We need a four-seat electric passenger multirotor that takes off and lands vertically. It's for our own flight research: a pilot and three observers, 400 kg of people and kit in all, flying from our test bases. We'll build 12 a year and keep changing them, so the crew must be able to patch the shell, add an opening or get a battery out for the lab with ordinary hangar tools.

I want half an hour in the air on a charge, two minutes of that hovering, and at least 180 km/h in cruise on no more than 150 kW. Our battery lab works at 620 V and our ground chargers have CCS2 plugs. Take-off mass has to stay under 2,400 kg for the pads. The hangar bay is 13.5 m wide, 8 m deep and 3.5 m high at the door, and nothing gets folded or taken off to go in. It should taxi by itself and hold on a 1 in 10 ramp.

Design it for 2.5 g in flight and a 2 g touchdown. One failed battery or flight computer mustn't bring it down, and the pilot needs one guarded control that cuts the power to every rotor and propeller. When people board, no blade beside the doors may be lower than 1.9 m. It lives outdoors, in rain and frost.

## Design

## What hover and cruise each ask

I budget 1,600 kg empty, so 2,000 kg with the payload. My estimate for an aluminium airframe is nearer 1,775 kg empty without cables, so I size the structure at 2,175 kg, or 21.3 kN.

The rotors sweep 16.4 m² (six discs of 775 mm radius and two of 900 mm). Ideal hover power is 21,300^1.5 / √(2 × 1.225 × 16.4) = 490 kW, and about 635 kW from the batteries after losses.

Four 25 kWh packs give 100 kWh. Hovering throughout would empty them in 100 / 635 × 60 = 9 minutes. The aircraft therefore has to cruise on a wing: 28 min at 150 kW plus 2 min at 635 kW takes 91 kWh.

## Which rotors tilt

| Option | Result |
|---|---|
| Rotors only, no wing | 9 minutes in the air |
| All eight rotors tilt | Eight hinges and actuators, each able to spoil a landing |
| Eight fixed rotors and a pusher | Eight idle motors in cruise, and one source of thrust |
| **Six fixed, two tilting, one pusher** | Two hinges, three propellers in cruise |

Four fixed rotors stand behind the wing and two ahead of it. By my blade estimate each lifts 3.8 kN. The front pair gives only 7.6 kN, and the rear four can't exceed about that without pitching the nose down. The tilting propellers add 4.4 kN each at the front, for 31.6 kN in all, 1.48 times the weight.

At hover throttle the lift motors need 440 / 1.48 = 297 N m and the tilting ones 490 / 1.48 = 331 N m. The motors give 360 N m lasting and 540 N m peak, direct, without a gearbox.

## Keeping blades away from people and from each other

The wing sits on top of the cabin, with two booms under each half at 2,000 and 4,100 mm from the centre line. Neighbouring rear lift discs are 2,100 − 1,550 = 550 mm apart. The wing rises 170 mm between root and inner boom, which lifts the inner rotors.

The pusher turns behind the body, so a central tail boom would cross its disc. The tail is a three-panel bridge between the inner booms instead.

Each lift rotor is two two-blade propellers, stacked crosswise. Each comes from one straight laminated blank, where a one-piece four-blader needs a joint at its most loaded point. Their length, 1,550 mm, is what our mill takes.

## Carrying rotor thrust through the wing root

At full throttle the booms bend the wing most at the outer frame bolts, 580 mm from the centre line: (3.8 + 4.4) × 1.42 + 7.6 × 3.52 = 38.4 kN m, before their own weight relieves it. Two unbroken plates of 7075 run side by side from wing to wing, so no splice lies there. Both are 156 mm deep. One of 19.05 mm alone would take 38.4 × 10⁶ / (19.05 × 156² / 6) = 497 MPa, against a yield of about 500 MPa, and an aircraft must bear 1.5 times its worst load unbroken. A second of 12.7 mm brings that down to 497 × 19.05 / 31.75 = 298 MPa, or 447 MPa at 1.5 times the load. A 2.5 g pull-up comes to about 30 kN m at the root, or 233 MPa, by estimate. I size the rest of the wing for 3.2 g. Fitted M20 bolts join the plates to each half wing.

Each boom is built on a closed 140 × 100 × 3.5 mm box. The worst load is a tilted propeller's 4.4 kN, 1,763 mm ahead of the front hanger: 7.76 kN m / 55,000 mm³ = 141 MPa, about half of what 6061-T6 yields at.

## Swinging the front propellers

The nacelle hinges 150 mm above the propeller's axis, so thrust turns it with 4.4 × 0.15 = 660 N m. The ball-screw actuator has a 193 mm lever in cruise but only 106 mm in hover. It must then hold 660 / 0.106 = 6.2 kN; it is rated at 8 kN. The swing needs 284 mm of its 300 mm stroke. A brake holds either end.

## Moving the control surfaces

Each of the eight surfaces has its own 50 N m servo. Full dynamic pressure at 200 km/h on an aileron gives 1,890 Pa × 1.15 × 0.19 m × 0.095 m = 39 N m.

## Wheels and touchdown

With all rotors at equal throttle, the lift centres 138 mm ahead of the origin, and I take the mass as centred there until it is weighed. At 2 g each main wheel takes 17.6 kN and the nose wheel 7.3 kN. The main legs are hardened 60 × 8 mm tubes: 17.6 kN × 416 mm / 15,070 mm³ = 486 MPa. They carry the brake hoses inside. The nose wheel castors ±45°, so the brakes steer.

## Materials and processes at 12 a year

Carbon shells would save mass, but the crew can drill, patch and bond aluminium in the hangar. Skins are split so that each panel leaves its die in one direction.

| Pieces | Material | Process and what it asks |
|---|---|---|
| Frames, ribs, bulkheads | 6061-T6 | laser-cut plate in stock gauges, square edges |
| Root plates, splices | 7075-T6 | laser-cut, bolt holes reamed |
| Wing spars; boom beams | 7075-T6; 6061-T6 | sawn, constant section |
| Skins, mostly 1.21 mm | 6061-T4 | pressed, bonded |
| Legs; nose fork | 42CrMo4; S355 | sawn, welded, hardened; cut and bent |
| Motor bases; shafts | 6061-T6; 42CrMo4 | turned |
| Lift propellers, blades | maple | routed from laminated blanks |
| Fairings, caps, 24 hatch covers | PA12 | powder-printed, no tooling |
| Windscreen, windows | acrylic | formed |

Bought: frameless motors, inverters, packs, servos, actuators, wheels, brakes, seats, displays and sensors.

## Power, cables and stopping

Three packs lie under the floor and one just behind it. Each feeds its own bus, with cross-links to its neighbours. Each inverter has its own fused feeder. Eight inverters sit under the boom beams near their motors, fed through grommets in the wing ribs; the pusher's two are on the rear frame. A cooling unit on the rear frame serves the packs by hose.

Two of three flight computers hold in each pack's contactor. The guarded button between the front seats opens all four.

## Building it and getting back in

1. Weld the frames to the pack rails; fit gear, packs, floors, seats and doors.
2. Fit the pusher motor, bolt on the centre wing and bond the body skins.
3. Slide each half wing onto the root plates and bolt it.
4. Hang the booms, then close the wing's upper skins.
5. Lower the tail onto the inner booms; fit the pusher's blades and the lift propellers last.

Screwed covers reach inverters, servos, actuators, the front root bolts and the outer frame bolts. Seats, floors and seat rails unscrew, and the packs leave through a door.

## Check against the brief

| Target | Verdict |
|---|---|
| Four seats, 400 kg | met for room and mass; balance to be weighed with one and with four aboard |
| 30 min, 2 of them hovering | to be tested; 91 of 100 kWh on paper |
| 180 km/h on 150 kW | to be tested, once the drag with six stopped lift rotors is worked out |
| Under 2,400 kg | not shown yet: 2,175 kg by estimate leaves 225 kg for cables, new parts and heavier packs; to be added up, then weighed |
| 13.5 × 8 × 3.5 m bay | met: 11.92 × 7.18 × 3.18 m |
| 620 V, CCS2 | met, an inlet on each side |
| Taxi; hold on 1 in 10 | met: level front propellers push with up to 2 × 4.4 = 8.8 kN; brakes 2 × 380 / 0.192 = 3.96 kN, slope 2.1 kN |
| 2.5 g in flight | not met yet: the root takes 1.5 × 233 = 350 MPa by estimate, under yield, but the rest of the wing isn't worked out at 3.75 g; then to be proof-loaded |
| 2 g touchdown | to be drop-tested; on paper the legs see 486 MPa, and hardened 42CrMo4 yields at about 900 MPa. A fork of 6.35 mm plate would yield at 8.8 kN, which it sees if the mass lies 80 mm further forward; this one is 8 mm and yields at about 8.8 × (7.94 / 6.35)² = 13.7 kN |
| One battery or computer lost | not met yet: with a battery lost it can hover for 30 s only; a lost computer is to be tested |
| One stop for all rotors and propellers | met; the 28 V servos and tilt actuators stay live |
| Blades 1.9 m up beside the doors | met with the nacelles up: about 2.15 m |
| Hangar repair, packs out | met; a pack weighs 125 kg and needs a hoist, and the rearmost comes out after the converter and buffer battery |
| Rain and frost | to be tested |

Trade-offs, and what must change:

- **Root plates.** They see a large load on every flight, so they need a proof load and regular inspection. A hatch on each side of the centre wing opens over their most loaded section. The second plate costs about 12 kg.
- **Lost pack.** The other three must give 635,000 / 620 / 3 = 341 A each. They sustain 300 A, and 450 A for 30 s, so the pilot must land or fly off on the wing. Packs must sustain 635 / 3 = 212 kW each for a minute's landing after cruise, which takes 3.5 of the (100 − 28 × 150 / 60 − 635 / 60) / 4 = 4.9 kWh then left in each; they may weigh more. A burning pack lies only 24 to 50 mm from the next, and I haven't shown that the fire stays in it: that needs a burn test before release, and perhaps barriers between the packs and under the floor.
- **Lost rotor or jammed tilt.** I haven't shown that the aircraft can hover after either. Each case must be worked out, then flown unmanned; a failure may ask for larger motors.
- **Small wing.** About 11.7 m² needs a lift coefficient near 1.2 at 180 km/h, close to the stall, so I plan to cruise at 200 km/h.
- **Gear without dampers.** Tyres, main legs and a polyurethane buffer at the nose do all the springing, so the permitted sink rate waits for drop tests.
- **Low blades.** Level front propellers reach down to 1.17 m and the pusher to 0.83 m. People board with the nacelles up and stay clear of the tail. On the ground, an open door blocks every motor's start: a switch on its jamb is pushed by the latch's tongue only when the door is shut and latched. The flight computers heed it only while the radar altimeter shows the aircraft standing. In flight it can neither stop a motor nor block a start, as the lift rotors start again for landing.

Three steps aren't in the model yet, and each holds up its release:

1. Check the rest of the wing at 1.5 × 2.5 = 3.75 g and at 1.5 times full throttle, which is 1.5 × 38.4 = 57.6 kN m at the root. Work out the root plates' fatigue life too: each hover loads them to about 298 / 1.48 = 201 MPa.
2. Add up the mass with cables, new parts and heavier packs. It will pass 2,175 kg, so rework the hover power and the loads before choosing the packs.
3. Reckon every lost rotor and jammed tilt.

design.py (build123d, millimetres) builds the pieces and their assembly, and ends with product, the parts list, where each made piece names the folder of its shop programs. Its other words: bodies: what moves as one, the first standing still; joins: how the copies of a body hold; joints: a tree, each at 0 in the pose drawn; stops: copies that meet at the end of a range; loops: pins that close a linkage; cables: drawn only; order: each copy with the way it comes from, and how far; show: about six seconds of the product at work; yearly: how many are made in a year; spec: the ratings, loads, sizes and flows of such a product; drives: what moves each axis; tools: tool points with their payload; balances: it walks, flies, swims or balances. Part 1 of 6:

FILE: design.py
"""Four-seat eVTOL demonstrator: gull wing, four booms, bridge tail, six lift rotors, two tilting propellers and a pusher.

x is to the right wing, y to the nose, z up; the origin is on the ground under the wing.
"""

import functools
import math
from bisect import bisect
from collections import defaultdict
from itertools import accumulate

from build123d import *


# ---------------------------------------------------------------- main sizes
INNER_X, OUTER_X = 2000, 4100  # booms from the centre line
REAR_ROTOR_Y, FRONT_ROTOR_Y = -1600, 1520
INNER_BEAM_Z, OUTER_BEAM_Z = 2170, 2015  # top faces of the boom beams
LIFT_R, PROP_R = 775, 900  # 61 inch lift propellers, the longest that the mill takes
PUSHER_Y, PUSHER_Z = -1700, 1730  # plane of the blades, and their axis
TRACTOR_Y, TRACTOR_Z = 2120, 2070
TRACK, NOSE_Y = 1610, 2060
SKIN = 1.21
BOND = 0.12  # glue line
SEAM = 0.085  # half the gap where two skins butt
THIN, MEDIUM, HEAVY, STOUT, THICK, SOLID, SLAB = 4.76, 6.35, 7.94, 9.53, 12.7, 15.88, 19.05  # plate gauges

# ---------------------------------------------------------------- lines of the bodies
# y, half width, bottom, widest line, top, fullness above and below (0.55 is an ellipse)
FUSELAGE = [
    (-1645, 178, 1552, 1730, 1908, 0.55, 0.55),
    (-1300, 295, 1280, 1680, 1975, 0.62, 0.52),
    (-900, 480, 880, 1500, 2035, 0.80, 0.56),
    (-600, 615, 660, 1320, 2083, 0.92, 0.66),
    (-205, 698, 546, 1200, 2195, 0.96, 0.78),
    (250, 720, 502, 1180, 2212, 0.95, 0.82),
    (650, 720, 498, 1175, 2140, 0.92, 0.82),  # the cabin and nose ahead of the wing
    (1150, 704, 503, 1162, 2060, 0.85, 0.82),
    (1700, 650, 530, 1130, 1900, 0.73, 0.78),
    (2400, 470, 640, 1060, 1510, 0.60, 0.66),
    (2920, 160, 875, 1015, 1160, 0.55, 0.55),
]
OUTER_BOOM = [
    (-1990, 88, 1888, 1955, 2035, 0.55, 0.55),
    (-1840, 160, 1850, 1955, 2105, 0.52, 0.58),
    (-1620, 205, 1836, 1958, 2130, 0.62, 0.62),
    (-1380, 170, 1838, 1958, 2088, 0.62, 0.62),
    (-1080, 115, 1842, 1958, 2080, 0.60, 0.60),
    (1020, 115, 1842, 1958, 2080, 0.60, 0.60),
    (1300, 172, 1840, 1958, 2100, 0.62, 0.62),
    (1520, 205, 1838, 1958, 2110, 0.66, 0.62),
    (1720, 172, 1850, 1958, 2082, 0.60, 0.58),
    (1850, 98, 1888, 1958, 2032, 0.55, 0.55),
]
INNER_BOOM = [
    (-3820, 68, 2088, 2140, 2208, 0.55, 0.55),
    (-2880, 68, 2046, 2140, 2208, 0.55, 0.55),
    (-2450, 86, 2020, 2120, 2206, 0.60, 0.56),
    (-2100, 118, 2000, 2104, 2212, 0.62, 0.58),
    (-1820, 180, 1988, 2100, 2285, 0.54, 0.62),
    (-1600, 205, 1982, 2100, 2295, 0.60, 0.62),
    (-1360, 168, 1982, 2100, 2240, 0.62, 0.62),
    (-1060, 115, 1982, 2100, 2206, 0.62, 0.60),
    (1000, 115, 1982, 2100, 2206, 0.62, 0.60),
    (1400, 140, 1950, 2088, 2230, 0.60, 0.58),
    (1790, 196, 1874, 2070, 2266, 0.55, 0.55),
]
NACELLE = [(1800, 197, 1873, 2070, 2267, 0.55, 0.55), (1920, 200, 1870, 2070, 2270, 0.55, 0.55), (2070, 172, 1898, 2070, 2242, 0.55, 0.55)]
SPAT = [  # about the axle
    (-500, 8, 20, 50, 90, 0.55, 0.55),
    (-370, 59, -36, 55, 175, 0.55, 0.60),
    (-190, 110, -70, 55, 246, 0.58, 0.84),
    (0, 122, -72, 50, 260, 0.62, 0.92),
    (170, 112, -68, 45, 225, 0.60, 0.84),
    (290, 69, -36, 40, 150, 0.55, 0.58),
]

# ---------------------------------------------------------------- lines of the wing and tail
# station, trailing edge y and z, chord, thickness, camber, rise of the nose over the trailing edge
ROOT_X, ROOT_Z, DROOP = 700, 2080, 1.7  # the centre section's half span and trailing edge; the outer wing's anhedral
GULL_Z = 2250  # trailing edge over the inner boom, where a half wing's stations begin
WING_FRAME = Pos(INNER_X, 0, GULL_Z) * Rot(0, DROOP, 0)
ROOT = (WING_FRAME.inverse() * Pos(ROOT_X, 0, ROOT_Z)).position
ROOT_SECTION = (1250, 182, 24, 60)
TIP_X = 3420
WING = [
    (ROOT.X, -600, ROOT.Z, *ROOT_SECTION),
    (-300, -535, -38, 1130, 170, 26, 72),
    (0, -520, 0, 1100, 166, 24, 68),
    (TIP_X, -520, 0, 760, 118, 12, 32),
    (3600, -580, 14, 680, 98, 8, 20),
    (3740, -680, 90, 530, 82, 4, 6),
    (3865, -775, 245, 350, 62, 0, 0),
    (3950, -840, 372, 190, 42, 0, 0),
]
TAIL_SLOPE, TAIL_LIFT = 35, 15  # the panels' slope, and their middle plane over the boom's axis
TAIL_BOOM_Z, TAIL_TOP_Z = 2140, 3150
TAIL_SPAN = (TAIL_TOP_Z - TAIL_BOOM_Z - TAIL_LIFT * math.cos(math.radians(TAIL_SLOPE))) / math.sin(math.radians(TAIL_SLOPE))
TAIL_FRAME = Pos(-INNER_X, 0, TAIL_BOOM_Z) * Rot(0, -TAIL_SLOPE, 0) * Pos(0, 0, TAIL_LIFT)  # of the left panel
TAIL_TOP_X = -(TAIL_FRAME * Pos(TAIL_SPAN, 0, 0)).position.X
CORNER = 45  # the corner fairing reaches so far along each panel
TOP_TE, TOP_SECTION = -4005, (480, 56, 0, 0)
TAIL = [(20, -3800, 0, 830, 78, 0, 0), (110, -3752, 0, 705, 76, 0, 0), (200, -3754, 0, 672, 74, 0, 0), (TAIL_SPAN - CORNER, TOP_TE, 0, *TOP_SECTION)]
TE_THICK = 2 * (SKIN + BOND)


# ---------------------------------------------------------------- lofting
def blend(rows, straight=()):
    """The rows' values at any station, on cubics that never overshoot them; the bays listed in straight are ruled."""
    at = [r[0] for r in rows]
    steps = [b - a for a, b in zip(at, at[1:])]
    rates = [[(q - p) / h for p, q in zip(a[1:], b[1:])] for a, b, h in zip(rows, rows[1:], steps)]
    slopes = [None] * len(rows)
    for k in range(1, len(steps)):
        a, b = 2 * steps[k] + steps[k - 1], steps[k] + 2 * steps[k - 1]
        slopes[k] = [(a + b) / (a / p + b / q) if p * q > 0 else 0 for p, q in zip(rates[k - 1], rates[k])]
    for k in straight:
        slopes[k] = slopes[k + 1] = rates[k]
    for end, bay, beside in ((0, 0, 1), (-1, -1, -2)):
        slopes[end] = slopes[end] or [(3 * r - s) / 2 for r, s in zip(rates[bay], slopes[beside] or rates[bay])]

    @functools.cache
    def values(v):
        k = min(max(bisect(at, v) - 1, 0), len(steps) - 1)
        t, h = (v - at[k]) / steps[k], steps[k]
        return [(1 + 2 * t) * (1 - t) ** 2 * a + t * (1 - t) ** 2 * h * p + t * t * (3 - 2 * t) * b + t * t * (t - 1) * h * q for a, b, p, q in zip(rows[k][1:], rows[k + 1][1:], slopes[k], slopes[k + 1])]

    return values


def cross(a, b):
    x, y, z = a[1] * b[2] - a[2] * b[1], a[2] * b[0] - a[0] * b[2], a[0] * b[1] - a[1] * b[0]
    size = math.hypot(x, y, z)
    return x / size, y / size, z / size


def less(a, b, times=1):
    return tuple(p - q * times for p, q in zip(a, b))


def dot(a, b):
    return sum(p * q for p, q in zip(a, b))


def arcs(spot, a, b, within=0.02):
    """The arcs and lines that follow a plane curve from a to b, as a laser cuts it."""
    start, early, middle, late, end = (spot(a + (b - a) * k / 4) for k in range(5))
    if max((p - start).cross((end - start).normalized()).length for p in (early, middle, late)) < within / 2:
        return [Edge.make_line(start, end)]
    arc = Edge.make_three_point_arc(start, middle, end)
    if b - a < 0.002 or max(abs((p - arc.arc_center).length - arc.radius) for p in (early, late)) < within:
        return [arc]
    return arcs(spot, a, (a + b) / 2) + arcs(spot, (a + b) / 2, b)


class Lines:
    """A surface that is lofted through close sections of fair(u, v): u runs round a section, breaking at us, and v along the stations."""

    def __init__(self, fair, us, stations, points=24, sag=0.6, crease=5, longest=1100):
        self.fair, self.us, self.stations, self.points, self.sag, self.crease, self.longest = fair, us, stations, points, sag, crease, longest

    def bays(self, a, b):
        """How many ruled bays keep the loft from a to b within its sag of the fair surface, and its creases within their angle."""
        needed = (b - a) / self.longest
        for u in (self.us[0] + (self.us[-1] - self.us[0]) * (k + 0.5) / 16 for k in range(16)):
            start, here, end = (self.fair(u, v) for v in (a, (a + b) / 2, b))
            sag = abs(dot(less(here, start), cross(less(self.fair(u + 1e-4, a), start), less(end, start))))
            needed = max(needed, math.sqrt(sag / self.sag), math.degrees(8 * sag / math.dist(start, end)) / self.crease)
        return min(needed, (b - a) / 4)

    def divided(self, a, b, steps=8):
        """The sections from a up to b: they stand close where the surface turns."""
        step = (b - a) / steps
        run = [0, *accumulate(self.bays(a + k * step, a + (k + 1) * step) for k in range(steps))]
        count = max(math.ceil(run[-1] - 0.2), 1)
        shares = [(bisect(run, share) - 1, share) for share in (run[-1] * k / count for k in range(1, count))]
        return [a, *(round(a + step * (k + (share - run[k]) / (run[k + 1] - run[k]))) for k, share in shares)]

    @functools.cached_property
    def sections(self):
        return [v for a, b in zip(self.stations, self.stations[1:]) for v in self.divided(a, b)] + self.stations[-1:]

    def between(self, v0, v1):
        return [v0, *(v for v in self.sections if v0 + 1 < v < v1 - 1), v1]

    def point(self, u, v):
        k = min(max(bisect(self.sections, v), 1), len(self.sections) - 1)
        a, b = self.sections[k - 1 : k + 1]
        start = self.fair(u, a)
        return less(start, less(start, self.fair(u, b)), (v - a) / (b - a))

    @functools.cache
    def across(self, v):
        a, b, c = (self.fair(self.us[0] + (self.us[-1] - self.us[0]) * f, v) for f in (0.1, 0.45, 0.7))
        return cross(less(b, a), less(c, a))

    def inside(self, u, v, depth, square=None):
        """The point that lies depth under the surface, within its section or the plane that is square to a vector."""
        here, square = self.point(u, v), square or self.across(v)
        if not depth:
            return here
        out = cross(less(self.fair(u + 1e-5, v), self.fair(u - 1e-5, v)), less(self.fair(u, v + 0.01), self.fair(u, v - 0.01)))
        lean = dot(out, square)
        return less(here, less(out, square, lean), depth / (1 - lean * lean))

    def curves(self, spot, u0=None, u1=None):
        u0, u1 = self.us[0] if u0 is None else u0, self.us[-1] if u1 is None else u1
        us = [u0, *(u for u in self.us if u0 + 0.01 < u < u1 - 0.01), u1]
        shares = [0.4 * k / self.points + 0.3 * (1 - math.cos(math.pi * k / self.points)) for k in range(self.points + 1)]
        rows = [[a + (b - a) * f for f in shares] for a, b in zip(us, us[1:])]
        return [Edge.make_spline([Vector(spot(u)) for u in row], parameters=row) for row in rows]

    def wire(self, spot, u0=None, u1=None):
        edges = self.curves(spot, u0, u1)
        end, start = edges[-1] @ 1, edges[0] @ 0
        return Wire(edges + [Edge.make_line(end, start)] if (end - start).length > 1e-3 else edges)

    def wall(self, v, u0, u1, thick=SKIN, depth=0):
        outer, inner = (self.curves(lambda u: self.inside(u, v, d), u0, u1) for d in (depth, depth + thick))
        return Wire([*outer, Edge.make_line(outer[-1] @ 1, inner[-1] @ 1), *inner[::-1], Edge.make_line(inner[0] @ 0, outer[0] @ 0)])

    def skin(self, v0, v1, *words):
        """A panel of even wall."""
        return Solid.make_loft([self.wall(v, *words) for v in self.between(v0, v1)], ruled=True)

    def solid(self, v0, v1, depth=0, u0=None, u1=None):
        """The whole body between two stations, depth under the surface."""
        return Solid.make_loft([self.wire(lambda u: self.inside(u, v, depth), u0, u1) for v in self.between(v0, v1)], ruled=True)

    def section(self, plane, v, thick, depth=SKIN + BOND, u0=None, u1=None):
        """In the plane's own coordinates, the outline of a square-cut plate that is bonded into the skin near station v."""
        origin, square, right, up = map(tuple, (plane.origin, plane.z_dir, plane.x_dir, plane.y_dir))

        def cut(u, offset, depth):
            at, height = v, lambda w: dot(less(self.point(u, w), origin), square) - offset
            for _ in range(4):
                at -= height(at) / (height(at + 0.5) - height(at - 0.5))
            found = less(self.inside(u, at, depth, square), origin)
            return Vector(dot(found, right), dot(found, up))

        @functools.cache
        def spot(u):
            middle = cut(u, 0, depth)
            inward = (middle - cut(u, 0, 0)).normalized()
            return middle + inward * max(0, *((cut(u, side * thick / 2, depth) - middle).dot(inward) for side in (1, -1)))

        u0, u1 = u0 or self.us[0], u1 or self.us[-1]
        us = [u0, *range(math.floor(u0) + 1, math.ceil(u1)), u1]
        edges = [edge for a, b in zip(us, us[1:]) for edge in arcs(spot, a, b)]
        return Face(Wire(edges + [Edge.make_line(spot(u1), spot(u0))] if (spot(u1) - spot(u0)).length > 1e-3 else edges))

    def find(self, v, axis, value, u0, u1):
        """The u between u0 and u1 at which the section at v reaches a value of x (0), y (1) or z (2)."""
        for _ in range(40):
            u = (u0 + u1) / 2
            u0, u1 = (u, u1) if (self.point(u, v)[axis] < value) == (self.point(u0, v)[axis] < value) else (u0, u)
        return u


def body_lines(rows, straight=(), points=12, breaks=1, **fairness):
    """A body along y. u runs from the bottom (-2) over the left side (-1), the top (0) and the right side (1) to the bottom (2).

    A value of u has one slope on all sections, so that the skin between two of them bends without twist."""
    values = blend([(y, w, mid, top, w * above, mid + (top - mid) * above, low, w * below, mid + (low - mid) * below) for y, w, low, mid, top, above, below in rows], straight)
    usual = [(sum(abs(r[end] - r[3]) for r in rows) / sum(r[1] for r in rows), sum(r[full] for r in rows) / len(rows)) for end, full in ((4, 5), (2, 6))]

    def point(u, v):
        w, mid, *halves = values(v)
        u = (u + 2) % 4 - 2
        (crown, shoulder, flank), s, (aspect, full) = (halves[:3], abs(u), usual[0]) if abs(u) <= 1 else (halves[3:], 2 - abs(u), usual[1])
        rise, run = aspect * s * (2 * (1 - s) * (1 - full) + s * full), (1 - s) * ((1 - s) * full + 2 * s * (1 - full))
        lead, tall = rise * (w - shoulder) - run * abs(crown - flank), abs(flank - mid)
        root = lead + math.sqrt(lead**2 + rise * run * tall * shoulder)
        t = root / (root + run * tall)
        a, b, c, d = (1 - t) ** 3, 3 * t * (1 - t) ** 2, 3 * t * t * (1 - t), t**3
        return math.copysign(b * shoulder + (c + d) * w, u), v, (a + b) * crown + c * flank + d * mid

    return Lines(point, [k / breaks for k in range(-2 * breaks, 2 * breaks + 1)], [r[0] for r in rows], points // breaks, **fairness)


def foil(u):
    """The share of the chord behind the nose, and the half thickness there, of a NACA four-digit section."""
    x = u * u
    return x, math.copysign(1, u) * 5 * (0.2969 * abs(u) - 0.126 * x - 0.3516 * x**2 + 0.2843 * x**3 - 0.1036 * x**4)


def wing_lines(rows, straight=(), lean=0, breaks=24):
    """A wing along x. u runs from the trailing edge (-1) under it to the nose (0), and over it (1). lean tips the end sections."""
    steep = [abs((b[2] - a[2]) / (b[0] - a[0])) for a, b in zip(rows, rows[1:])]
    values = blend([(*r, TE_THICK * math.hypot(1, s * (s > 0.3))) for r, s in zip(rows, steep + steep[-1:])], straight)

    def point(u, v):
        y, z, chord, thick, camber, rise, edge = values(v)
        x, half = foil(u)
        height = half * thick + u * edge / 2 + camber * 4 * x * (1 - x) + rise * (1 - x)
        return v * (1 + lean * height), y + chord * (1 - x), z + height

    return Lines(point, [k / breaks for k in range(-breaks, breaks + 1)], [r[0] for r in rows], 72 // breaks, crease=7, longest=4000)


def nosed(rows, length, end, fullness=0.76):
    """The rows of a round cap that continues a body's first (0) or last (-1) row."""
    (y, w, low, mid, top, above, below), way = rows[end], 1 if end else -1
    return [(y + way * length * f, w * s, mid + (low - mid) * s, mid, mid + (top - mid) * s, above, below) for f, s in ((0, 1), (0.45, fullness), (0.82, fullness - 0.33), (1, 0.06))][::way]


SMALL = {"sag": 0.6, "crease": 10}  # for printed caps and fairings, which are filled and sanded before they are painted
fuselage = body_lines(FUSELAGE, points=48, sag=1, crease=4)
outer_boom = body_lines(OUTER_BOOM, straight=[4])
inner_boom = body_lines(INNER_BOOM, straight=[0, 7], longest=250)
nacelle = body_lines(NACELLE)
spat = body_lines(SPAT + nosed(SPAT, 60, -1)[1:], breaks=4, **SMALL)
wing = wing_lines(WING, straight=[0, 2])
centre_wing = wing_lines([(x, WING[0][1], ROOT_Z, *ROOT_SECTION) for x in (-ROOT_X, ROOT_X)], [0], math.tan(math.radians(DROOP)) / ROOT_X)
tail = wing_lines(TAIL, straight=[2])
tail_top = wing_lines([(x, TOP_TE, TAIL_TOP_Z, *TOP_SECTION) for x in (CORNER - TAIL_TOP_X, TAIL_TOP_X - CORNER)], [0])


# ---------------------------------------------------------------- features
CLEAR = {3: 3.4, 5: 5.5, 6: 6.6, 8: 9, 10: 11, 12: 13.5}
FITTED = {12: 12.03, 20: 20.03}  # reamed, for the close-tolerance bolts of the wing's joints
PITCH = {3: 0.5, 5: 0.8, 6: 1, 8: 1.25, 10: 1.5, 12: 1.75}
CUT_PLANES = {"X": Plane.YZ, "Y": Plane.ZX, "Z": Plane.XY}
FIT, PASTE = 0.1, 0.7  # from a laser-cut opening to a beam's datum face, and to its other faces, where bonding paste takes up the stock's tolerance


def ring_of(circle, count, start=0):
    """Centres of holes on a bolt circle."""
    return [(circle / 2 * math.cos(a), circle / 2 * math.sin(a)) for a in (math.radians(start + 360 * k / count) for k in range(count))]


def grid_of(wide, high, x=0, y=0):
    return [(x + i * wide / 2, y + j * high / 2) for i in (-1, 1) for j in (-1, 1)]


def span(x0, x1, y0, y1, radius=0):
    """The corners of a rectangle, each with its radius."""
    return [(x0, y0, radius), (x1, y0, radius), (x1, y1, radius), (x0, y1, radius)]


def rounded(corners):
    """The face of a polygon; a third number is a corner's radius."""
    points, ends, edges = [Vector(*c[:2]) for c in corners], [], []
    for k, (corner, here) in enumerate(zip(corners, points)):
        a, b = (points[k - 1] - here).normalized(), (points[(k + 1) % len(points)] - here).normalized()
        radius, half = corner[2] if len(corner) > 2 else 0, math.acos(max(-1, a.dot(b))) / 2
        reach = radius / math.tan(half)
        ends.append((here + a * reach, here + b * reach))
        if radius:
            edges.append(Edge.make_three_point_arc(ends[-1][0], here + (a + b).normalized() * (radius / math.sin(half) - radius), ends[-1][1]))
    edges += [Edge.make_line(p[1], q[0]) for p, q in zip(ends, ends[1:] + ends[:1]) if (p[1] - q[0]).length > 1e-6]
    face = Face(Wire(edges))
    return face if face.normal_at().Z > 0 else -face


def disc(x, y, d):
    return Face(Wire.make_circle(d / 2, Plane((x, y, 0))))


def opening(wide, deep, x=0, top=0):
    """The hole in a plate for a beam whose top face is the datum."""
    return rounded(span(x - wide / 2 - PASTE, x + wide / 2 + PASTE, top - deep - PASTE, top + FIT))


def turned(profile):
    """A profile of (radius, z) revolved."""
    with BuildPart() as piece:
        revolve(Plane.XZ * rounded(profile), Axis.Z)
    return piece.part


def holes(spots, d, plane=Plane.XY, depth=None):
    """Drills the piece in hand: right through, or to a depth under the plane."""
    top = plane if depth else plane.offset(400)
    add([Solid.make_cylinder(d / 2, depth or 800, Plane(top.from_local_coords(s), z_dir=-plane.z_dir)) for s in spots], mode=Mode.SUBTRACT)


def tapped(spots, size, plane, depth):
    """Blind threads, with the tap drill's run-out under them."""
    holes(spots, size, plane, depth)
    holes(spots, round(size - PITCH[size] + 0.01, 1), plane, depth + 3 * PITCH[size])


def take(*faces):
    """Cuts openings out of the sketch in hand."""
    add(faces, mode=Mode.SUBTRACT)


def across(y):
    """The plane of a frame or bulkhead: its x is x, its y is z."""
    return Plane((0, y, 0), (1, 0, 0), (0, -1, 0))


def prism(axis, face, start, end):
    plane = CUT_PLANES[axis].offset(start)
    return Solid.extrude(plane * face, plane.z_dir * (end - start))


def handed(shape, flip):
    if not flip:
        return shape
    with BuildPart() as other:
        add(shape.mirror(Plane.YZ), clean=False)
    return other.part


def mirrored(piece):
    return handed(piece, True)


# ---------------------------------------------------------------- standard parts
CLINCH_HOLE, RIVET_NUT_HOLE, RIVET_NUT_LIP = 6.4, 9, 1
# KM nut by its thread: outside, height, width and depth of its slots; MB washer: outside, thickness, width of the inner tab, and that from the axis
SLOTTED_NUT, TAB_WASHER = {55: (75, 11, 7, 3), 35: (52, 8, 5, 2)}, {55: (67, 1.5, 8, 25.2), 35: (44, 1.25, 6, 15)}
KEY_CUTTER = 6.35


def make_cap_screw(size, length):
    head, key = {3: (5.5, 2.5), 5: (8.5, 4), 6: (10, 5), 8: (13, 6), 10: (16, 8), 12: (18, 10), 16: (24, 14), 20: (30, 17)}[size]
    with BuildPart() as screw:
        add(turned([(0, -length), (size / 2, -length), (size / 2, 0), (head / 2, 0), (head / 2, size), (0, size)]))
        with BuildSketch(Plane.XY.offset(size)):
            RegularPolygon(key / 2, 6, major_radius=False)
        extrude(amount=-0.55 * size, mode=Mode.SUBTRACT)
    return screw.part


def make_countersunk_screw(size, length):
    return turned([(0, -length), (size / 2, -length), (size / 2, -0.62 * size), (1.12 * size, 0), (0, 0)])


def make_button_screw(size, length):
    """ISO 7380."""
    r, high = {5: (4.75, 2.75), 8: (7, 4.4)}[size]
    return turned([(0, -length), (size / 2, -length), (size / 2, 0), (r, 0), (r, 0.3 * high), (0.5 * r, high), (0, high)])


def make_clinch_nut():
    """M5; z = 0 lies on the sheet."""
    return turned([(2.5, -0.9), (CLINCH_HOLE / 2, -0.9), (CLINCH_HOLE / 2, 0), (4.35, 0), (4.35, 2), (2.5, 2)])


def make_set_screw(size, length):
    return turned([(0, -length), (size / 2 - 0.6, -length), (size / 2, 0.6 - length), (size / 2, 0), (size / 4, 0), (size / 4, -0.39 * length), (0, -0.39 * length)])


def make_lock_nut(size):
    flats, high, ring = {12: (18, 10.8, 14.4), 20: (30, 18, 24)}[size]
    with BuildPart() as nut:
        with BuildSketch():
            RegularPolygon(flats / 2, 6, major_radius=False)
        extrude(amount=high)
        Cylinder(0.45 * flats, ring, align=(Align.CENTER, Align.CENTER, Align.MIN))
        holes([(0, 0)], size)
    return nut.part


def make_slotted_nut(size):
    outside, high, wide, deep = SLOTTED_NUT[size]
    with BuildPart() as nut:
        add(make_ring(size, outside, high))
        with PolarLocations(outside / 2, 4):
            Box(2 * deep, wide, 3 * high, mode=Mode.SUBTRACT)
    return nut.part


def make_tab_washer(size):
    """Its inner tab lies in the shaft's keyway, and one outer tab is bent up into a slot of the nut."""
    (outside, thick, tab, reach), (nut, _, slot, deep) = TAB_WASHER[size], SLOTTED_NUT[size]
    root, half = nut / 2 - deep + 0.1, slot / 2 - 0.25
    with BuildPart() as washer:
        add(make_ring(size + 0.2, outside, thick))
        extrude(rounded(span(-tab / 2, tab / 2, reach, size / 2 + 1)), amount=thick)
        extrude(rounded(span(-half, half, -root, -size / 2 - 1)), amount=thick)
        extrude(rounded(span(-half, half, -root - thick, -root)), amount=thick + 4)
    return washer.part


def keyway_plan(size):
    """Half the width of a tab washer's keyway, and its floor from the axis."""
    return (TAB_WASHER[size][2] + 0.35) / 2, TAB_WASHER[size][3] - 0.1


def keyway(size, start, end):
    half, floor = keyway_plan(size)
    add(prism("Y", rounded(span(start, end, -half, half, KEY_CUTTER / 2)), floor, size), mode=Mode.SUBTRACT)


def make_shoulder_screw(d, length, size, thread):
    """ISO 7379; z = 0 is the face that the shoulder seats on."""
    head, high = {8: (13, 5.5), 16: (24, 11)}[d]
    with BuildPart() as screw:
        add(turned([(0, -thread), (size / 2, -thread), (size / 2, 0), (d / 2 - 0.02, 0), (d / 2 - 0.02, length), (head / 2, length), (head / 2, length + high), (0, length + high)]))
        with BuildSketch(Plane.XY.offset(length + high)):
            RegularPolygon(d / 4, 6, major_radius=False)
        extrude(amount=-0.6 * high, mode=Mode.SUBTRACT)
    return screw.part


def make_ring(bore, outside, width):
    return turned(span(bore / 2, outside / 2, 0, width))


def make_race(bore, outside, width, outer, taper=0):
    """One ring of a rolling bearing, or the stator or rotor of a resolver."""
    middle = (bore + outside) / 2
    seat, track, way = (outside / 2, middle / 2 + 0.025, -1) if outer else (bore / 2, middle / 2 - 0.025, 1)
    return turned([(track - taper, 0), (seat + 0.6 * way, 0), (seat, 0.6), (seat, width - 0.6), (seat + 0.6 * way, width), (track + taper, width)])


def make_dowel(d, length):
    return turned([(0, 0), (0.4 * d, 0), (d / 2, d / 10), (d / 2, length - d / 10), (0.4 * d, length), (0, length)])


def make_flanged_bearing(bore, outside, length, flange, lip):
    """z = 0 is under the flange."""
    return turned([(bore / 2, -length), (outside / 2, -length), (outside / 2, 0), (flange / 2, 0), (flange / 2, lip), (bore / 2, lip)])


def make_unit(wide, high, deep, spots, size, fins=0, foot=0):
    """A boxed unit that stands on z = 0, with fins on the other face. It has tapped holes from below, or wells from above that leave a foot for its screws."""
    with BuildPart() as unit:
        extrude(rounded(span(-wide / 2, wide / 2, -high / 2, high / 2, 8)), amount=deep)
        if foot:
            holes(spots, CLEAR[size])
            holes(spots, 2.5 * size, Plane.XY.offset(deep), deep - foot)
        else:
            holes([(x, -y) for x, y in spots], size, Plane.XY.rotated((180, 0, 0)), 2.5 * size)
        if fins:
            with Locations((0, 0, deep)), GridLocations(wide / (fins + 1), 1, fins, 1):
                Box(0.6 * wide / (fins + 1), high + 2, deep / 2, mode=Mode.SUBTRACT)
    return unit.part


# ---------------------------------------------------------------- rotors and propellers
FIXTURE_HOLES, FIXTURE_D = ring_of(64, 2), 5.5  # hold the propeller while its tips are parted, and for balancing
# radius, width ahead of and behind the axis, height of the back and of the face, pitch angle, fullness of nose and tail
LIFT_BLADE = [
    (0, 53, 53, 16, 16, 0, 0.9, 0.9),
    (30, 47, 47, 16, 16, 0, 0.9, 0.9),
    (85, 42, 44, 16, 16, 8, 0.7, 0.6),
    (205, 52, 78, 19, 10, 28, 0.56, 0.2),
    (385, 48, 76, 14, 6, 24, 0.56, 0.2),
    (600, 35, 58, 8, 3, 18.5, 0.56, 0.24),
    (LIFT_R, 10, 32, 3.4, 1.8, 14, 0.56, 0.36),
]  # a pair lifts 3.8 kN at 2900 rpm and 440 N m
TENON_R, TENON_D, SLEEVE_END = 92, 54, 165  # where the blade begins, its round root, and where it leaves its sleeve; thick for maple
LAG_SCREW, LAG_SEAT, LAG_PILOT = (16, 120), 78, 12  # up each blade's root, from the floor of its sleeve
TRACTOR_SETTING, PUSHER_SETTING = -9, 9  # the blades are turned so far in the hub: fine for hover, coarse for cruise
PROP_BLADE = [
    (TENON_R, *[TENON_D / 2] * 4, 0, 0.552, 0.552),
    (SLEEVE_END + 5, *[TENON_D / 2] * 4, 0, 0.552, 0.552),
    (260, 44, 54, 23, 18, 27, 0.56, 0.36),
    (420, 54, 76, 15, 7, 29, 0.56, 0.2),
    (680, 40, 58, 9, 3.5, 20, 0.56, 0.2),
    (860, 22, 36, 4.5, 2, 16, 0.56, 0.24),
    (PROP_R, 10, 22, 2.6, 1.6, 15, 0.56, 0.3),
]
HUB_D, HUB_THICK, PILOT_D, PROP_BORE, PROP_BOLT_D = 100, 28, 25, 25.3, 12.5
FLANGE = ring_of(68, 4, 45)  # four M12, so that the upper propeller lies square to the lower one


def blade_lines(rows, hand, straight=(), twin=False):
    """A blade along x that pulls toward z; hand 1 turns anticlockwise about z. u runs from the -y edge (-2) under it to the +y edge (0), and over it (2)."""
    table = []
    for r, nose, rear, back, face, pitch, full, fine in rows:
        side = lambda h: [(nose, 0), (nose, full * h), (full * nose, h), (0, h), (-max(fine, 0.42) * rear, h), (-rear, fine * h), (-rear, 0)]
        lean = math.tan(math.radians(pitch))
        for way in (1, -1) if twin and r else (1,):
            under, over = ([(y * hand * way, z + y * lean) for y, z in side(h)][:: hand * way] for h in (-face, back))
            table.append((r * way, *(c for pole in under[:0:-1] + over for c in pole)))
    table.sort()
    values = blend(table, straight)

    def point(u, v):
        k, t = divmod((u + 2) % 4, 1)
        weights = (1 - t) ** 3, 3 * t * (1 - t) ** 2, 3 * t * t * (1 - t), t**3
        return v, *(dot(weights, values(v)[6 * int(k) + c :: 2]) for c in (0, 1))

    return Lines(point, [k / 4 for k in range(-8, 9)], [r[0] for r in table], 4, 0.4, 8, 150)


@functools.cache
def lift_lines(hand):
    return blade_lines(LIFT_BLADE, hand, twin=True)


@functools.cache
def prop_lines(hand):
    return blade_lines(PROP_BLADE, hand, straight=[0])


@functools.cache
def make_lift_propeller():
    with BuildPart() as propeller:
        add(lift_lines(1).solid(-LIFT_R, LIFT_R), clean=False)
        seats = [prism("Z", disc(0, 0, HUB_D + 2), way * HUB_THICK / 2, way * 1.5 * HUB_THICK) for way in (1, -1)]
        bores = [disc(0, 0, PROP_BORE), *(disc(*s, PROP_BOLT_D) for s in FLANGE), *(disc(*s, FIXTURE_D) for s in FIXTURE_HOLES)]
        add(seats + [prism("Z", bore, -HUB_THICK, HUB_THICK) for bore in bores], mode=Mode.SUBTRACT, clean=False)
    return propeller.part


def make_blade(hand):
    with BuildPart() as blade:
        add(prop_lines(hand).solid(TENON_R, PROP_R), clean=False)
        with BuildSketch(Plane.YZ.offset(TENON_R - 1)):
            Circle(LAG_PILOT / 2)
        extrude(amount=LAG_SCREW[1] - 5, clean=False, mode=Mode.SUBTRACT)
    return blade.part


HUB_FLATS, HUB_POCKET, HUB_HALF, HUB_FLOOR, HUB_GAP = 80, 54, 42, 13, 0.3  # to the five flats, outside and inside
HUB_BOLTS, HUB_CORNER, POCKET_CORNER = ring_of(160, 5, 36), 20, 10
PITCH_LOCKS = ring_of(HUB_FLATS + HUB_POCKET, 5)
SLEEVE_D, BACKPLATE_D, BACKPLATE = 48, 330, 3.04
SPACER, CAP_SEAT = 30, 15
SPACER_PROFILE = [(PILOT_D / 2, 0), (HUB_D / 2, 0), (HUB_D / 2, SPACER), (PILOT_D / 2 - 0.03, SPACER), (PILOT_D / 2 - 0.03, SPACER + 19), (PILOT_D / 2 - 1.03, SPACER + 20), (0, SPACER + 20), (0, 26), (PILOT_D / 2, 26)]
BALANCE_SCREWS = ring_of(BACKPLATE_D - 24, 10, 18)  # round the backplate's rim; they take the weights that balance the propeller
CUP_R, FLARE = 31, HUB_FLATS + 2
SLEEVE = [(14, HUB_POCKET - 8), (26.5, HUB_POCKET - 8), (27, HUB_POCKET - 7.5), (27, HUB_POCKET), (SLEEVE_D / 2, HUB_POCKET), (SLEEVE_D / 2, FLARE), (CUP_R, FLARE + CUP_R - SLEEVE_D / 2),
          (CUP_R, SLEEVE_END - 35), (CUP_R - 1.5, SLEEVE_END), (TENON_D / 2 + 0.7, SLEEVE_END), (TENON_D / 2 + 0.2, SLEEVE_END - 0.5), (TENON_D / 2 + 0.2, TENON_R), (8.5, TENON_R), (8.5, LAG_SEAT), (14, LAG_SEAT)]
CRUSH_PLATE = [(0, 0), (HUB_D / 2, 0), (HUB_D / 2, 24), (HUB_D / 2 - 3, 27), (7, 27), (6, 28), (6, 43), (4, 46), (0, 46)]
HUB_CAP = [(6.75, 0), (55, 0), (55, 10), (44, 22), (44, 58), (40, 62), (30, 62), (30, 92), (27, 95), (19, 95), (19, 22), (6.75, 22)]
SPINNER = [(BACKPLATE_D / 2, 0), (158, 80), (116, 190), (14, 290)]  # radius and height


def pentagon(flats, corner):
    return rounded([(x, y, corner) for x, y in ring_of(2 * flats / math.cos(math.radians(36)), 5, 36)])


def make_hub_half(inner):
    """Two of these clamp the five sleeves; the pitch is set on the ground with their screws slack, and a set screw locks it."""
    top = HUB_HALF - HUB_GAP
    with BuildPart() as hub:
        extrude(pentagon(HUB_FLATS, HUB_CORNER), amount=top)
        extrude(Pos(0, 0, HUB_FLOOR) * pentagon(HUB_POCKET, POCKET_CORNER), amount=HUB_HALF, mode=Mode.SUBTRACT)
        with Locations((0, 0, HUB_HALF)), PolarLocations(HUB_FLATS - 10, 5):
            Cylinder(SLEEVE_D / 2, 50, rotation=(0, 90, 0), mode=Mode.SUBTRACT)
        holes(HUB_BOLTS, 10 if inner else CLEAR[10])
        holes([(0, 0)], PILOT_D if inner else 12)
        if inner:
            holes(FLANGE, CLEAR[12])
        else:
            holes(PITCH_LOCKS, 8)
    return hub.part


def make_blade_sleeve():
    return turned(SLEEVE)


def make_backplate():
    with BuildPart() as backplate:
        Cylinder(BACKPLATE_D / 2, BACKPLATE)
        holes([(0, 0)], PILOT_D + 0.4)
        holes(FLANGE, CLEAR[12])
        holes(BALANCE_SCREWS, CLINCH_HOLE)
    return backplate.part


def make_propeller_spacer():
    """Sits on the shaft's pilot, and has one of its own for the upper propeller."""
    with BuildPart() as spacer:
        add(turned(SPACER_PROFILE))
        holes(FLANGE, CLEAR[12])
    return spacer.part


def make_crush_plate():
    with BuildPart() as cap:
        add(turned(CRUSH_PLATE))
        holes(FLANGE, CLEAR[12])
        holes(FLANGE, 20, Plane.XY.offset(30), 30 - CAP_SEAT)
    return cap.part


def make_hub_cap():
    return turned(HUB_CAP)


def make_spinner():
    """On the two front propellers, held by one screw down its stem"""
    wall, foot = 2.5, 2 * HUB_HALF
    (nose_r, tip), dome = SPINNER[-1], body_lines([(z, r, -r, 0, r, 0.552, 0.552) for r, z in SPINNER], breaks=4, **SMALL)
    with BuildPart() as spinner:
        add(Rot(90, 0, 0) * dome.solid(0, tip).cut(dome.solid(-1, tip - 2 * wall, wall)), clean=False)
        add(turned([(0, foot), (24, foot), (nose_r - 1, foot + 30), (nose_r - 1, tip - wall), (0, tip - wall)]), clean=False)
        add(turned([(0, 0), (6.75, 0), (6.75, foot + 22), (10, foot + 22), (10, tip + 1), (0, tip + 1)]), mode=Mode.SUBTRACT, clean=False)
        for k in range(5):
            notch = rounded([(-CUP_R - 2, -5), (CUP_R + 2, -5), (CUP_R + 2, HUB_HALF + CUP_R + 3, CUP_R), (-CUP_R - 2, HUB_HALF + CUP_R + 3, CUP_R)])
            extrude(Rot(0, 0, 72 * k) * (Plane.YZ.offset(120) * notch), amount=60, mode=Mode.SUBTRACT, clean=False)
    return spinner.part


# ---------------------------------------------------------------- motors: z along the shaft from the mounting face
LONG_STACK = 82  # by which the cruise motor is longer
BASE_D, BASE_FLANGE, STATOR_BORE, STATOR_D, STACK = 274, 16, 200, 289, (30, 112)
BASE_BOLTS, LEAD_R, LEAD_D, AIR_HOLES, AIR_D = ring_of(250, 8, 22.5), 120, 28, ring_of(152, 8, 22.5), 36
LEADS = [(0, LEAD_R), (0, -LEAD_R)]
YOKE_R, STATOR_BOLTS, STATOR_SEAT = 115, ring_of(214, 4, 45), 9  # four M8 hold the stator's yoke on its shoulder when the cold slackens the fit; their heads are sunk
BEARING, BEARING_Z = (60, 95, 18), (44, 94)  # 7012
RESOLVER, RESOLVER_Z, RESOLVER_BOLTS = (50, 110, 16), 14, ring_of(103, 2)
MAGNET_BORE, BELL_D, BELL_TOP, BELL_RIM = 292, 318, 140, 10
BELL_BOLTS, RIM_BOLTS = ring_of(120, 6), ring_of(305, 6)
BELL_SEAT, FLANGE_TOP = BELL_TOP - THICK, 162
DRUM_D, DRUM_WALL, DRUM_HIGH = 340, 1.52, 128
INVERTER, INVERTER_BOLTS, INVERTER_FOOT = (100, 400, 56), grid_of(80, 260), 8
SHAFT_THREAD, SHAFT_KEYWAY = (55, 2, 31, 43), (24, 48)  # M55 x 2, from and to
TIGHT, SHRUNK = 0.02, 0.06  # interference of the bearings on the shaft, and of all that is shrunk into or onto the base
JOURNAL, RESOLVER_SEAT = (BEARING[0] + TIGHT) / 2, (RESOLVER[0] + SHRUNK) / 2
SHAFT = [(18, RESOLVER_Z - 2), (24.5, RESOLVER_Z - 2), (RESOLVER_SEAT, RESOLVER_Z - 1.5), (RESOLVER_SEAT, RESOLVER_Z + RESOLVER[2]), (26, RESOLVER_Z + RESOLVER[2]), (27.5, 31.5), (27.5, 43), (26, 43), (26, 47),
         (29.5, 47), (JOURNAL, 47.5), (JOURNAL, STACK[1]), (35, STACK[1]), (35, 117), (68, 117), (68, BELL_SEAT), (HUB_D / 2 - 0.02, BELL_SEAT), (HUB_D / 2 - 0.02, FLANGE_TOP - 0.5), (HUB_D / 2 - 0.52, FLANGE_TOP), (PILOT_D / 2 - 0.03, FLANGE_TOP),
         (PILOT_D / 2 - 0.03, 214), (PILOT_D / 2 - 1.03, 215), (0, 215), (0, 135), (18, 135)]


def base_profile(more):
    seat, bearing, resolver, top = (STATOR_BORE + SHRUNK) / 2, (BEARING[1] - SHRUNK) / 2, (RESOLVER[1] - SHRUNK) / 2, STACK[1] + more
    ledge, low, high = RESOLVER_Z + RESOLVER[2], BEARING_Z[0] + BEARING[2], BEARING_Z[1] + more
    return [(55.5, 0), (BASE_D / 2, 0), (BASE_D / 2, BASE_FLANGE), (YOKE_R, BASE_FLANGE), (YOKE_R, STACK[0]), (seat, STACK[0]), (seat, top - 1), (seat - 1, top), (bearing + 0.5, top), (bearing, top - 0.5), (bearing, high),
            (43, high), (43, low), (bearing, low), (bearing, ledge + 0.5), (bearing + 0.5, ledge), (resolver, ledge), (resolver, 0.5)]


def make_motor_base(more=0):
    with BuildPart() as base:
        add(turned(base_profile(more)))
        holes(BASE_BOLTS, 10)
        holes(LEADS, LEAD_D)
        holes(AIR_HOLES, AIR_D)
        holes(STATOR_BOLTS, CLEAR[8])
        holes(STATOR_BOLTS, 14, Plane.XY.offset(STATOR_SEAT), STATOR_SEAT)
        tapped([(y, x) for x, y in RESOLVER_BOLTS], 3, Plane.YX.offset(-RESOLVER_Z - RESOLVER[2]), 11)
    return base.part


def shaft_profile(more):
    return [(r, z + more * (z >= STACK[1])) for r, z in SHAFT]


def make_motor_shaft(more=0):
    with BuildPart() as shaft:
        add(turned(shaft_profile(more)))
        holes(BELL_BOLTS, 8)
        tapped(FLANGE, 12, Plane.XY.offset(FLANGE_TOP + more), 26)
        keyway(SHAFT_THREAD[0], *SHAFT_KEYWAY)
    return shaft.part


def bearing_spacer(more=0):
    """Bore, outside and length of the tube between the inner rings. The nut is torqued solid on it, and it is faced to set the pair's preload."""
    return BEARING[0] + 0.15, 69, BEARING_Z[1] + more - BEARING_Z[0] - BEARING[2]


def make_rotor_bell():
    """z = 0 is its middle plane. The windows pump the cooling air; the step centres the magnet ring."""
    with BuildPart() as bell:
        with BuildSketch():
            Circle(BELL_D / 2)
            with PolarLocations(0, 6, 30):
                add(rounded([(82, -28, 10), (134, -56, 10), (134, 56, 10), (82, 28, 10)]), mode=Mode.SUBTRACT)
        extrude(amount=THICK / 2, both=True)
        with BuildSketch(Plane.XY.offset(THICK / 2 - BELL_RIM)):
            Circle(BELL_D)
            Circle(MAGNET_BORE / 2 - 0.03, mode=Mode.SUBTRACT)
        extrude(amount=-THICK, mode=Mode.SUBTRACT)
        holes([(0, 0)], HUB_D)
        holes(BELL_BOLTS, CLEAR[8])
        holes(RIM_BOLTS, CLEAR[6])
    return bell.part


def make_stator(more=0):
    low, high, bore, out = STACK[0], STACK[1] + more, STATOR_BORE / 2, STATOR_D / 2
    coils = [(YOKE_R + 2, 0), (YOKE_R + 2, 10), (138, 10), (138, 0)]
    with BuildPart() as stator:
        add(turned([(bore, low + 1), (bore + 1, low), *((r, low - z) for r, z in coils), (out, low), (out, high), *((r, high + z) for r, z in coils[::-1]), (bore, high)]))
        holes(STATOR_BOLTS, 8, Plane.YX.offset(-low), 18)
    return stator.part


def make_resolver_stator():
    with BuildPart() as stator:
        add(make_race(*RESOLVER, True))
        holes(RESOLVER_BOLTS, CLEAR[3])
    return stator.part


def make_magnet_ring(more=0):
    top = BELL_TOP - BELL_RIM + more
    with BuildPart() as ring:
        add(turned(span(MAGNET_BORE / 2, BELL_D / 2, STACK[0], top)))
        holes(RIM_BOLTS, 6, Plane.XY.offset(top), 14)
    return ring.part


def motor_openings(x=0, y=0, turn=0):
    """What a plate that carries a motor leaves open for its bolts and leads."""
    place = Pos(x, y) * Rot(0, 0, turn)
    return [place * face for face in (*(disc(*s, CLEAR[10]) for s in BASE_BOLTS), *(disc(*s, LEAD_D + 2) for s in LEADS))]


def make_motor_mount():
    with BuildPart() as mount:
        with BuildSketch():
            Circle(DRUM_D / 2)
            Circle(95, mode=Mode.SUBTRACT)
            take(*motor_openings())
            with PolarLocations(150, 8):
                SlotOverall(80, 20, rotation=90, mode=Mode.SUBTRACT)
        extrude(amount=STOUT / 2, both=True)
    return mount.part


def make_pedestal():
    return make_ring(DRUM_D - 2 * DRUM_WALL, DRUM_D, DRUM_HIGH)


# ---------------------------------------------------------------- control surfaces: x along the hinge, y forward
AILERON, RUDDERVATOR = (1150, 190, 30), (700, 150, 17.5)  # length, chord behind the hinge, nose radius
FLAP_SHEET, END_GAP = 0.76, 2.8
ARM, PUSHROD, ROD_D = 65, 200, 8
SERVO, SERVO_BOLTS = (120, 106, 44), grid_of(64, 28, 18)  # the bolts about the output, forward and up
ARM_X = 6  # from the servo rib to the arm
BLISTER_WIDE, BLISTER_END = 33, 280


def flap_outline(chord, radius, depth):
    """The section of a control surface, depth under its skin; x is forward."""
    half = math.asin((radius - FLAP_SHEET) / chord)
    r, end = radius - depth, math.sqrt(chord**2 - (radius - FLAP_SHEET) ** 2) - (0.5 if depth <= FLAP_SHEET else 22)
    tangent = Vector(-r * math.sin(half), r * math.cos(half))
    rear = tangent + Vector(-math.cos(half), -math.sin(half)) * end
    return tangent, rear, r


def flap_face(tangent, rear, r):
    low = lambda p: Vector(p.X, -p.Y)
    return [Edge.make_line(rear, tangent), Edge.make_three_point_arc(tangent, (r, 0), low(tangent)), Edge.make_line(low(tangent), low(rear))], (rear, low(rear))


HORN_ROOT = (-34, -13)  # where the horn passes the skin, behind the hinge
HORN_SLOT = span(-MEDIUM / 2 - 0.2, MEDIUM / 2 + 0.2, HORN_ROOT[0] - 0.5, HORN_ROOT[1] + 0.5)


def flap_lines(length, chord, radius):
    """u runs from the trailing edge (-2) along the underside, round the nose (-1 to 1), and back along the top (2)."""
    tangent, rear, _ = flap_outline(chord, radius, 0)

    def point(u, v):
        spot = Vector(radius, 0).rotate(Axis.Z, abs(u) * math.degrees(math.atan2(tangent.Y, tangent.X))) if abs(u) <= 1 else tangent + (rear - tangent) * (abs(u) - 1)
        return v, spot.X, math.copysign(spot.Y, u)

    return Lines(point, [-2, -1, 0, 1, 2], [-length / 2, length / 2], 10, longest=length)


def make_flap_rib(length, chord, radius):
    edges, ends = flap_face(*flap_outline(chord, radius, FLAP_SHEET + 0.08))
    with BuildPart() as rib:
        with BuildSketch():
            add(Face(Wire([*edges, Edge.make_line(*ends)])))
            take(disc(0, 0, 16), disc(-0.36 * chord, 0, 0.7 * radius))
        extrude(amount=MEDIUM / 2, both=True)
    return rib.part


def make_horn(length, chord, radius):
    rear, front = HORN_ROOT
    with BuildPart() as horn:
        with BuildSketch():
            add(rounded([(rear, 8), (rear, -radius - 6), (-9, -ARM - 11, 8), (11, -ARM - 11, 10), (11, -ARM + 6, 10), (front, -radius - 8), (front, 8)]))
            take(disc(0, -ARM, 6))
        extrude(amount=MEDIUM / 2, both=True)
    return horn.part


def make_servo_arm():
    with BuildPart() as arm:
        with BuildSketch():
            add(rounded([(-13, 13, 12), (-10, -ARM - 10, 9), (10, -ARM - 10, 9), (13, 13, 12)]))
            Rectangle(12.1, 12.1, mode=Mode.SUBTRACT)
            take(disc(0, -ARM, 6))
        extrude(amount=MEDIUM / 2, both=True)
    return arm.part


def make_servo_case():
    """z along the output, x forward; z = 0 lies on the rib."""
    with BuildPart() as case:
        extrude(rounded(span(-24, SERVO[1] - 24, -SERVO[2] / 2, SERVO[2] / 2, 8)), amount=-SERVO[0])
        holes([(0, 0)], 18.05, Plane.XY, 30)
        holes(SERVO_BOLTS, 5, Plane.XY, 12)
    return case.part


def make_servo_output():
    seat = THIN + ARM_X
    with BuildPart() as output:
        add(turned(span(0, 9, -29.9, seat)))
        extrude(Pos(0, 0, seat) * rounded(span(-6, 6, -6, 6)), amount=MEDIUM - 0.3)
        holes([(0, 0)], 8, Plane.XY.offset(seat + MEDIUM), 18)
    return output.part


def make_pushrod():
    with BuildPart() as rod:
        with Locations((0, 0), (PUSHROD, 0)):
            Cylinder(9, 7.8)
        with Locations((PUSHROD / 2, 0)):
            Cylinder(3.5, PUSHROD - 12, rotation=(0, 90, 0))
        holes([(0, 0), (PUSHROD, 0)], 8)
    return rod.part


def make_blister():
    """Covers a servo's arm and pushrod; it stands in a notch of the skin, bonded to the servo's rib."""
    with BuildPart() as blister:
        for wall, mode in ((0, Mode.ADD), (2, Mode.SUBTRACT)):
            rows = [(y, w - wall, low + wall, low + 17, 60 - wall, 0.98, 0.6) for y, w, low in ((46 - wall, BLISTER_WIDE / 2, -ARM - 17), (236, BLISTER_WIDE / 2, -ARM - 17), (260, 15, -ARM + 2), (BLISTER_END - 1.5 * wall, 9, -36))]
            add(body_lines(rows, [0], 8, **SMALL).solid(rows[0][0], rows[-1][0]), mode=mode, clean=False)
        split(bisect_by=Plane.XY.offset(-21), keep=Keep.BOTTOM)
    return blister.part


HORN_FAIRING = [(-80, 6, -17), (-58, 14, -50), (-36, BLISTER_WIDE / 2, -ARM - 10), (-12, BLISTER_WIDE / 2, -ARM - 19), (10, BLISTER_WIDE / 2, -ARM - 19)]  # y, half width, bottom


def make_horn_fairing(length, chord, radius):
    """Carries a blister's lines on behind the hinge; it is bonded to the surface and swings with it."""
    tangent, rear, _ = flap_outline(chord, radius, -BOND)
    with BuildPart() as fairing:
        for wall, mode in ((0, Mode.ADD), (2, Mode.SUBTRACT)):
            rows = [(y, w - wall, low + wall, min(low + 17, -2), 20, 0.98, 0.6) for y, w, low in HORN_FAIRING]
            add(body_lines(rows, [3], 8, **SMALL).solid(rows[0][0] + wall, rows[-1][0]), mode=mode, clean=False)
        add(prism("X", rounded([(rear.X, -rear.Y), (-8, -tangent.Y + (tangent.X + 8) * (tangent.Y - rear.Y) / (tangent.X - rear.X)), (6, -ARM - 25), (30, -ARM - 25), (30, 30), (rear.X, 30)]), -30, 30), mode=Mode.SUBTRACT, clean=False)
    return fairing.part


def make_hinge_rod(start, end):
    return turned(span(0, ROD_D / 2, 0, end - start))


def servo_openings(hinge_y, hinge_z):
    return [disc(hinge_y + PUSHROD, hinge_z, 20), *(disc(hinge_y + PUSHROD + y, hinge_z + z, CLEAR[5]) for y, z in SERVO_BOLTS)]


def servo_station(start, flap):
    """The middle of the rib that carries the servo of a surface that begins at start."""
    return start + flap[0] / 2 - MEDIUM / 2 - ARM_X - THIN / 2


def flap_bay(start, length, flap, cove, under):
    """Corners of the opening that a skin leaves for surfaces, and of the notch for each blister, about the hinge."""
    bays = [span(start - END_GAP, start + length + END_GAP, -flap[1] - 60, cove)]
    for k in range(round(length / flap[0]) * under):
        face = servo_station(start + k * (length - flap[0]), flap) + THIN / 2
        bays.append([(face - 0.2, 0), (face + BLISTER_WIDE + 0.2, 0), (face + BLISTER_WIDE + 0.2, BLISTER_END + 1, 9), (face - 0.2, BLISTER_END + 1, 9)])
    return bays


# ---------------------------------------------------------------- wing structure, in WING_FRAME
FRONT_Y, REAR_Y = 150, -200  # the webs' outer faces; the flanges face each other
FRONT_SPAR, INNER_SPAR, REAR_SPAR = (110, 55, 8, 8), (110, 65, 8, 14), (60, 40, 5, 5)  # height, flange, web, and the flange's thickness
PLATE = {"front": SLAB, "rear": THICK}  # the joint plates on the spars' backs, sized for 3.2 g at 2,175 kg
DOUBLER = THICK  # a second plate beside the front one at the root, which must bear 1.5 times full throttle
ROOT_STACK = {"front": PLATE["front"] + DOUBLER, "rear": PLATE["rear"]}
HINGE_Y, HINGE_Z = WING[2][1] + AILERON[1], 20
AILERON_X = (680, TIP_X - THICK / 2 - END_GAP - AILERON[0])
WING_SEAM = 290
OUTER_STATION = (OUTER_X - INNER_X) / math.cos(math.radians(DROOP))
CARRY_Z = {"front": ROOT_Z + 58, "rear": ROOT_Z + 40}
KINK_Z, END_OF = {"front": 64, "rear": 39}, {"front": (AILERON_X[1] - 2, 45), "rear": (TIP_X + 4, 32)}

SPAR_Y, SECTION = {"front": FRONT_Y, "rear": REAR_Y}, {"front": FRONT_SPAR, "rear": REAR_SPAR}
WEB_WAY = {"front": 1, "rear": -1}
WING_BOLTS, HANGER_BOLTS = (480, 630), (-32, 32)
FRAME_BOLTS = {"front": (-580, -400, -220, 220, 400, 580), "rear": (-360, -280, 280, 360)}
LUG_BOLTS = {"front": (20, (55, 115, 430, 490)), "rear": (12, (60, 160, 260))}  # size, and stations from the root
SPLICE_BOLTS = {"front": (20, (85, 400)), "rear": (12, (235,))}  # each way from the kink
TONGUE_DEPTHS = [(115, 156), (530, 72)]  # station and depth
SPLICE_DEPTHS = {"front": [(85, 126), (440, 64)], "rear": [(263, REAR_SPAR[0])]}
SPAR_GAP = 10
CABLE_HOLE, CABLE_Y = 32, {"outer rear": -24, "outer front": 18, "signal": 60, "inner rear": -116, "inner front": -70}
NOSE_LAP = 0.16  # a joining strip lies inside the leading edge, so far round the section each way
COVE_Y, COVE = HINGE_Y + 44, 3.04  # the front face and the gauge of the web ahead of each aileron


def in_wing(x, z):
    return (WING_FRAME.inverse() * Pos(x, 0, z)).position


def in_world(x, z):
    found = (WING_FRAME * Pos(x, 0, z)).position
    return found.X, found.Z


def spar_section(which, part):
    return INNER_SPAR if (which, part) == ("front", "inner") else SECTION[which]


def spar_line(which, part):
    """Where a spar's axis begins and ends, in the wing's x and z."""
    root, kink = in_wing(ROOT_X, CARRY_Z[which]), Vector(0, 0, KINK_Z[which])
    return {"centre": (in_wing(0, CARRY_Z[which]), root), "inner": (root, kink), "outer": (kink, Vector(END_OF[which][0], 0, END_OF[which][1]))}[part]


def on_spar(which, part, along, up=0):
    """x and z of a point so far along a spar from its start or, if negative, from its end."""
    a, b = spar_line(which, part)
    way = (b - a).normalized()
    found = (a if along >= 0 else b) + way * along + Vector(-way.Z, 0, way.X) * up
    return found.X, found.Z


def spar_length(which, part):
    a, b = spar_line(which, part)
    return (b - a).length


def spar_height(which, x):
    a, b = spar_line(which, "inner" if x < 0 else "outer")
    return a.Z + (b.Z - a.Z) * (x - a.X) / (b.X - a.X), abs(b.Z - a.Z) / (b.X - a.X)
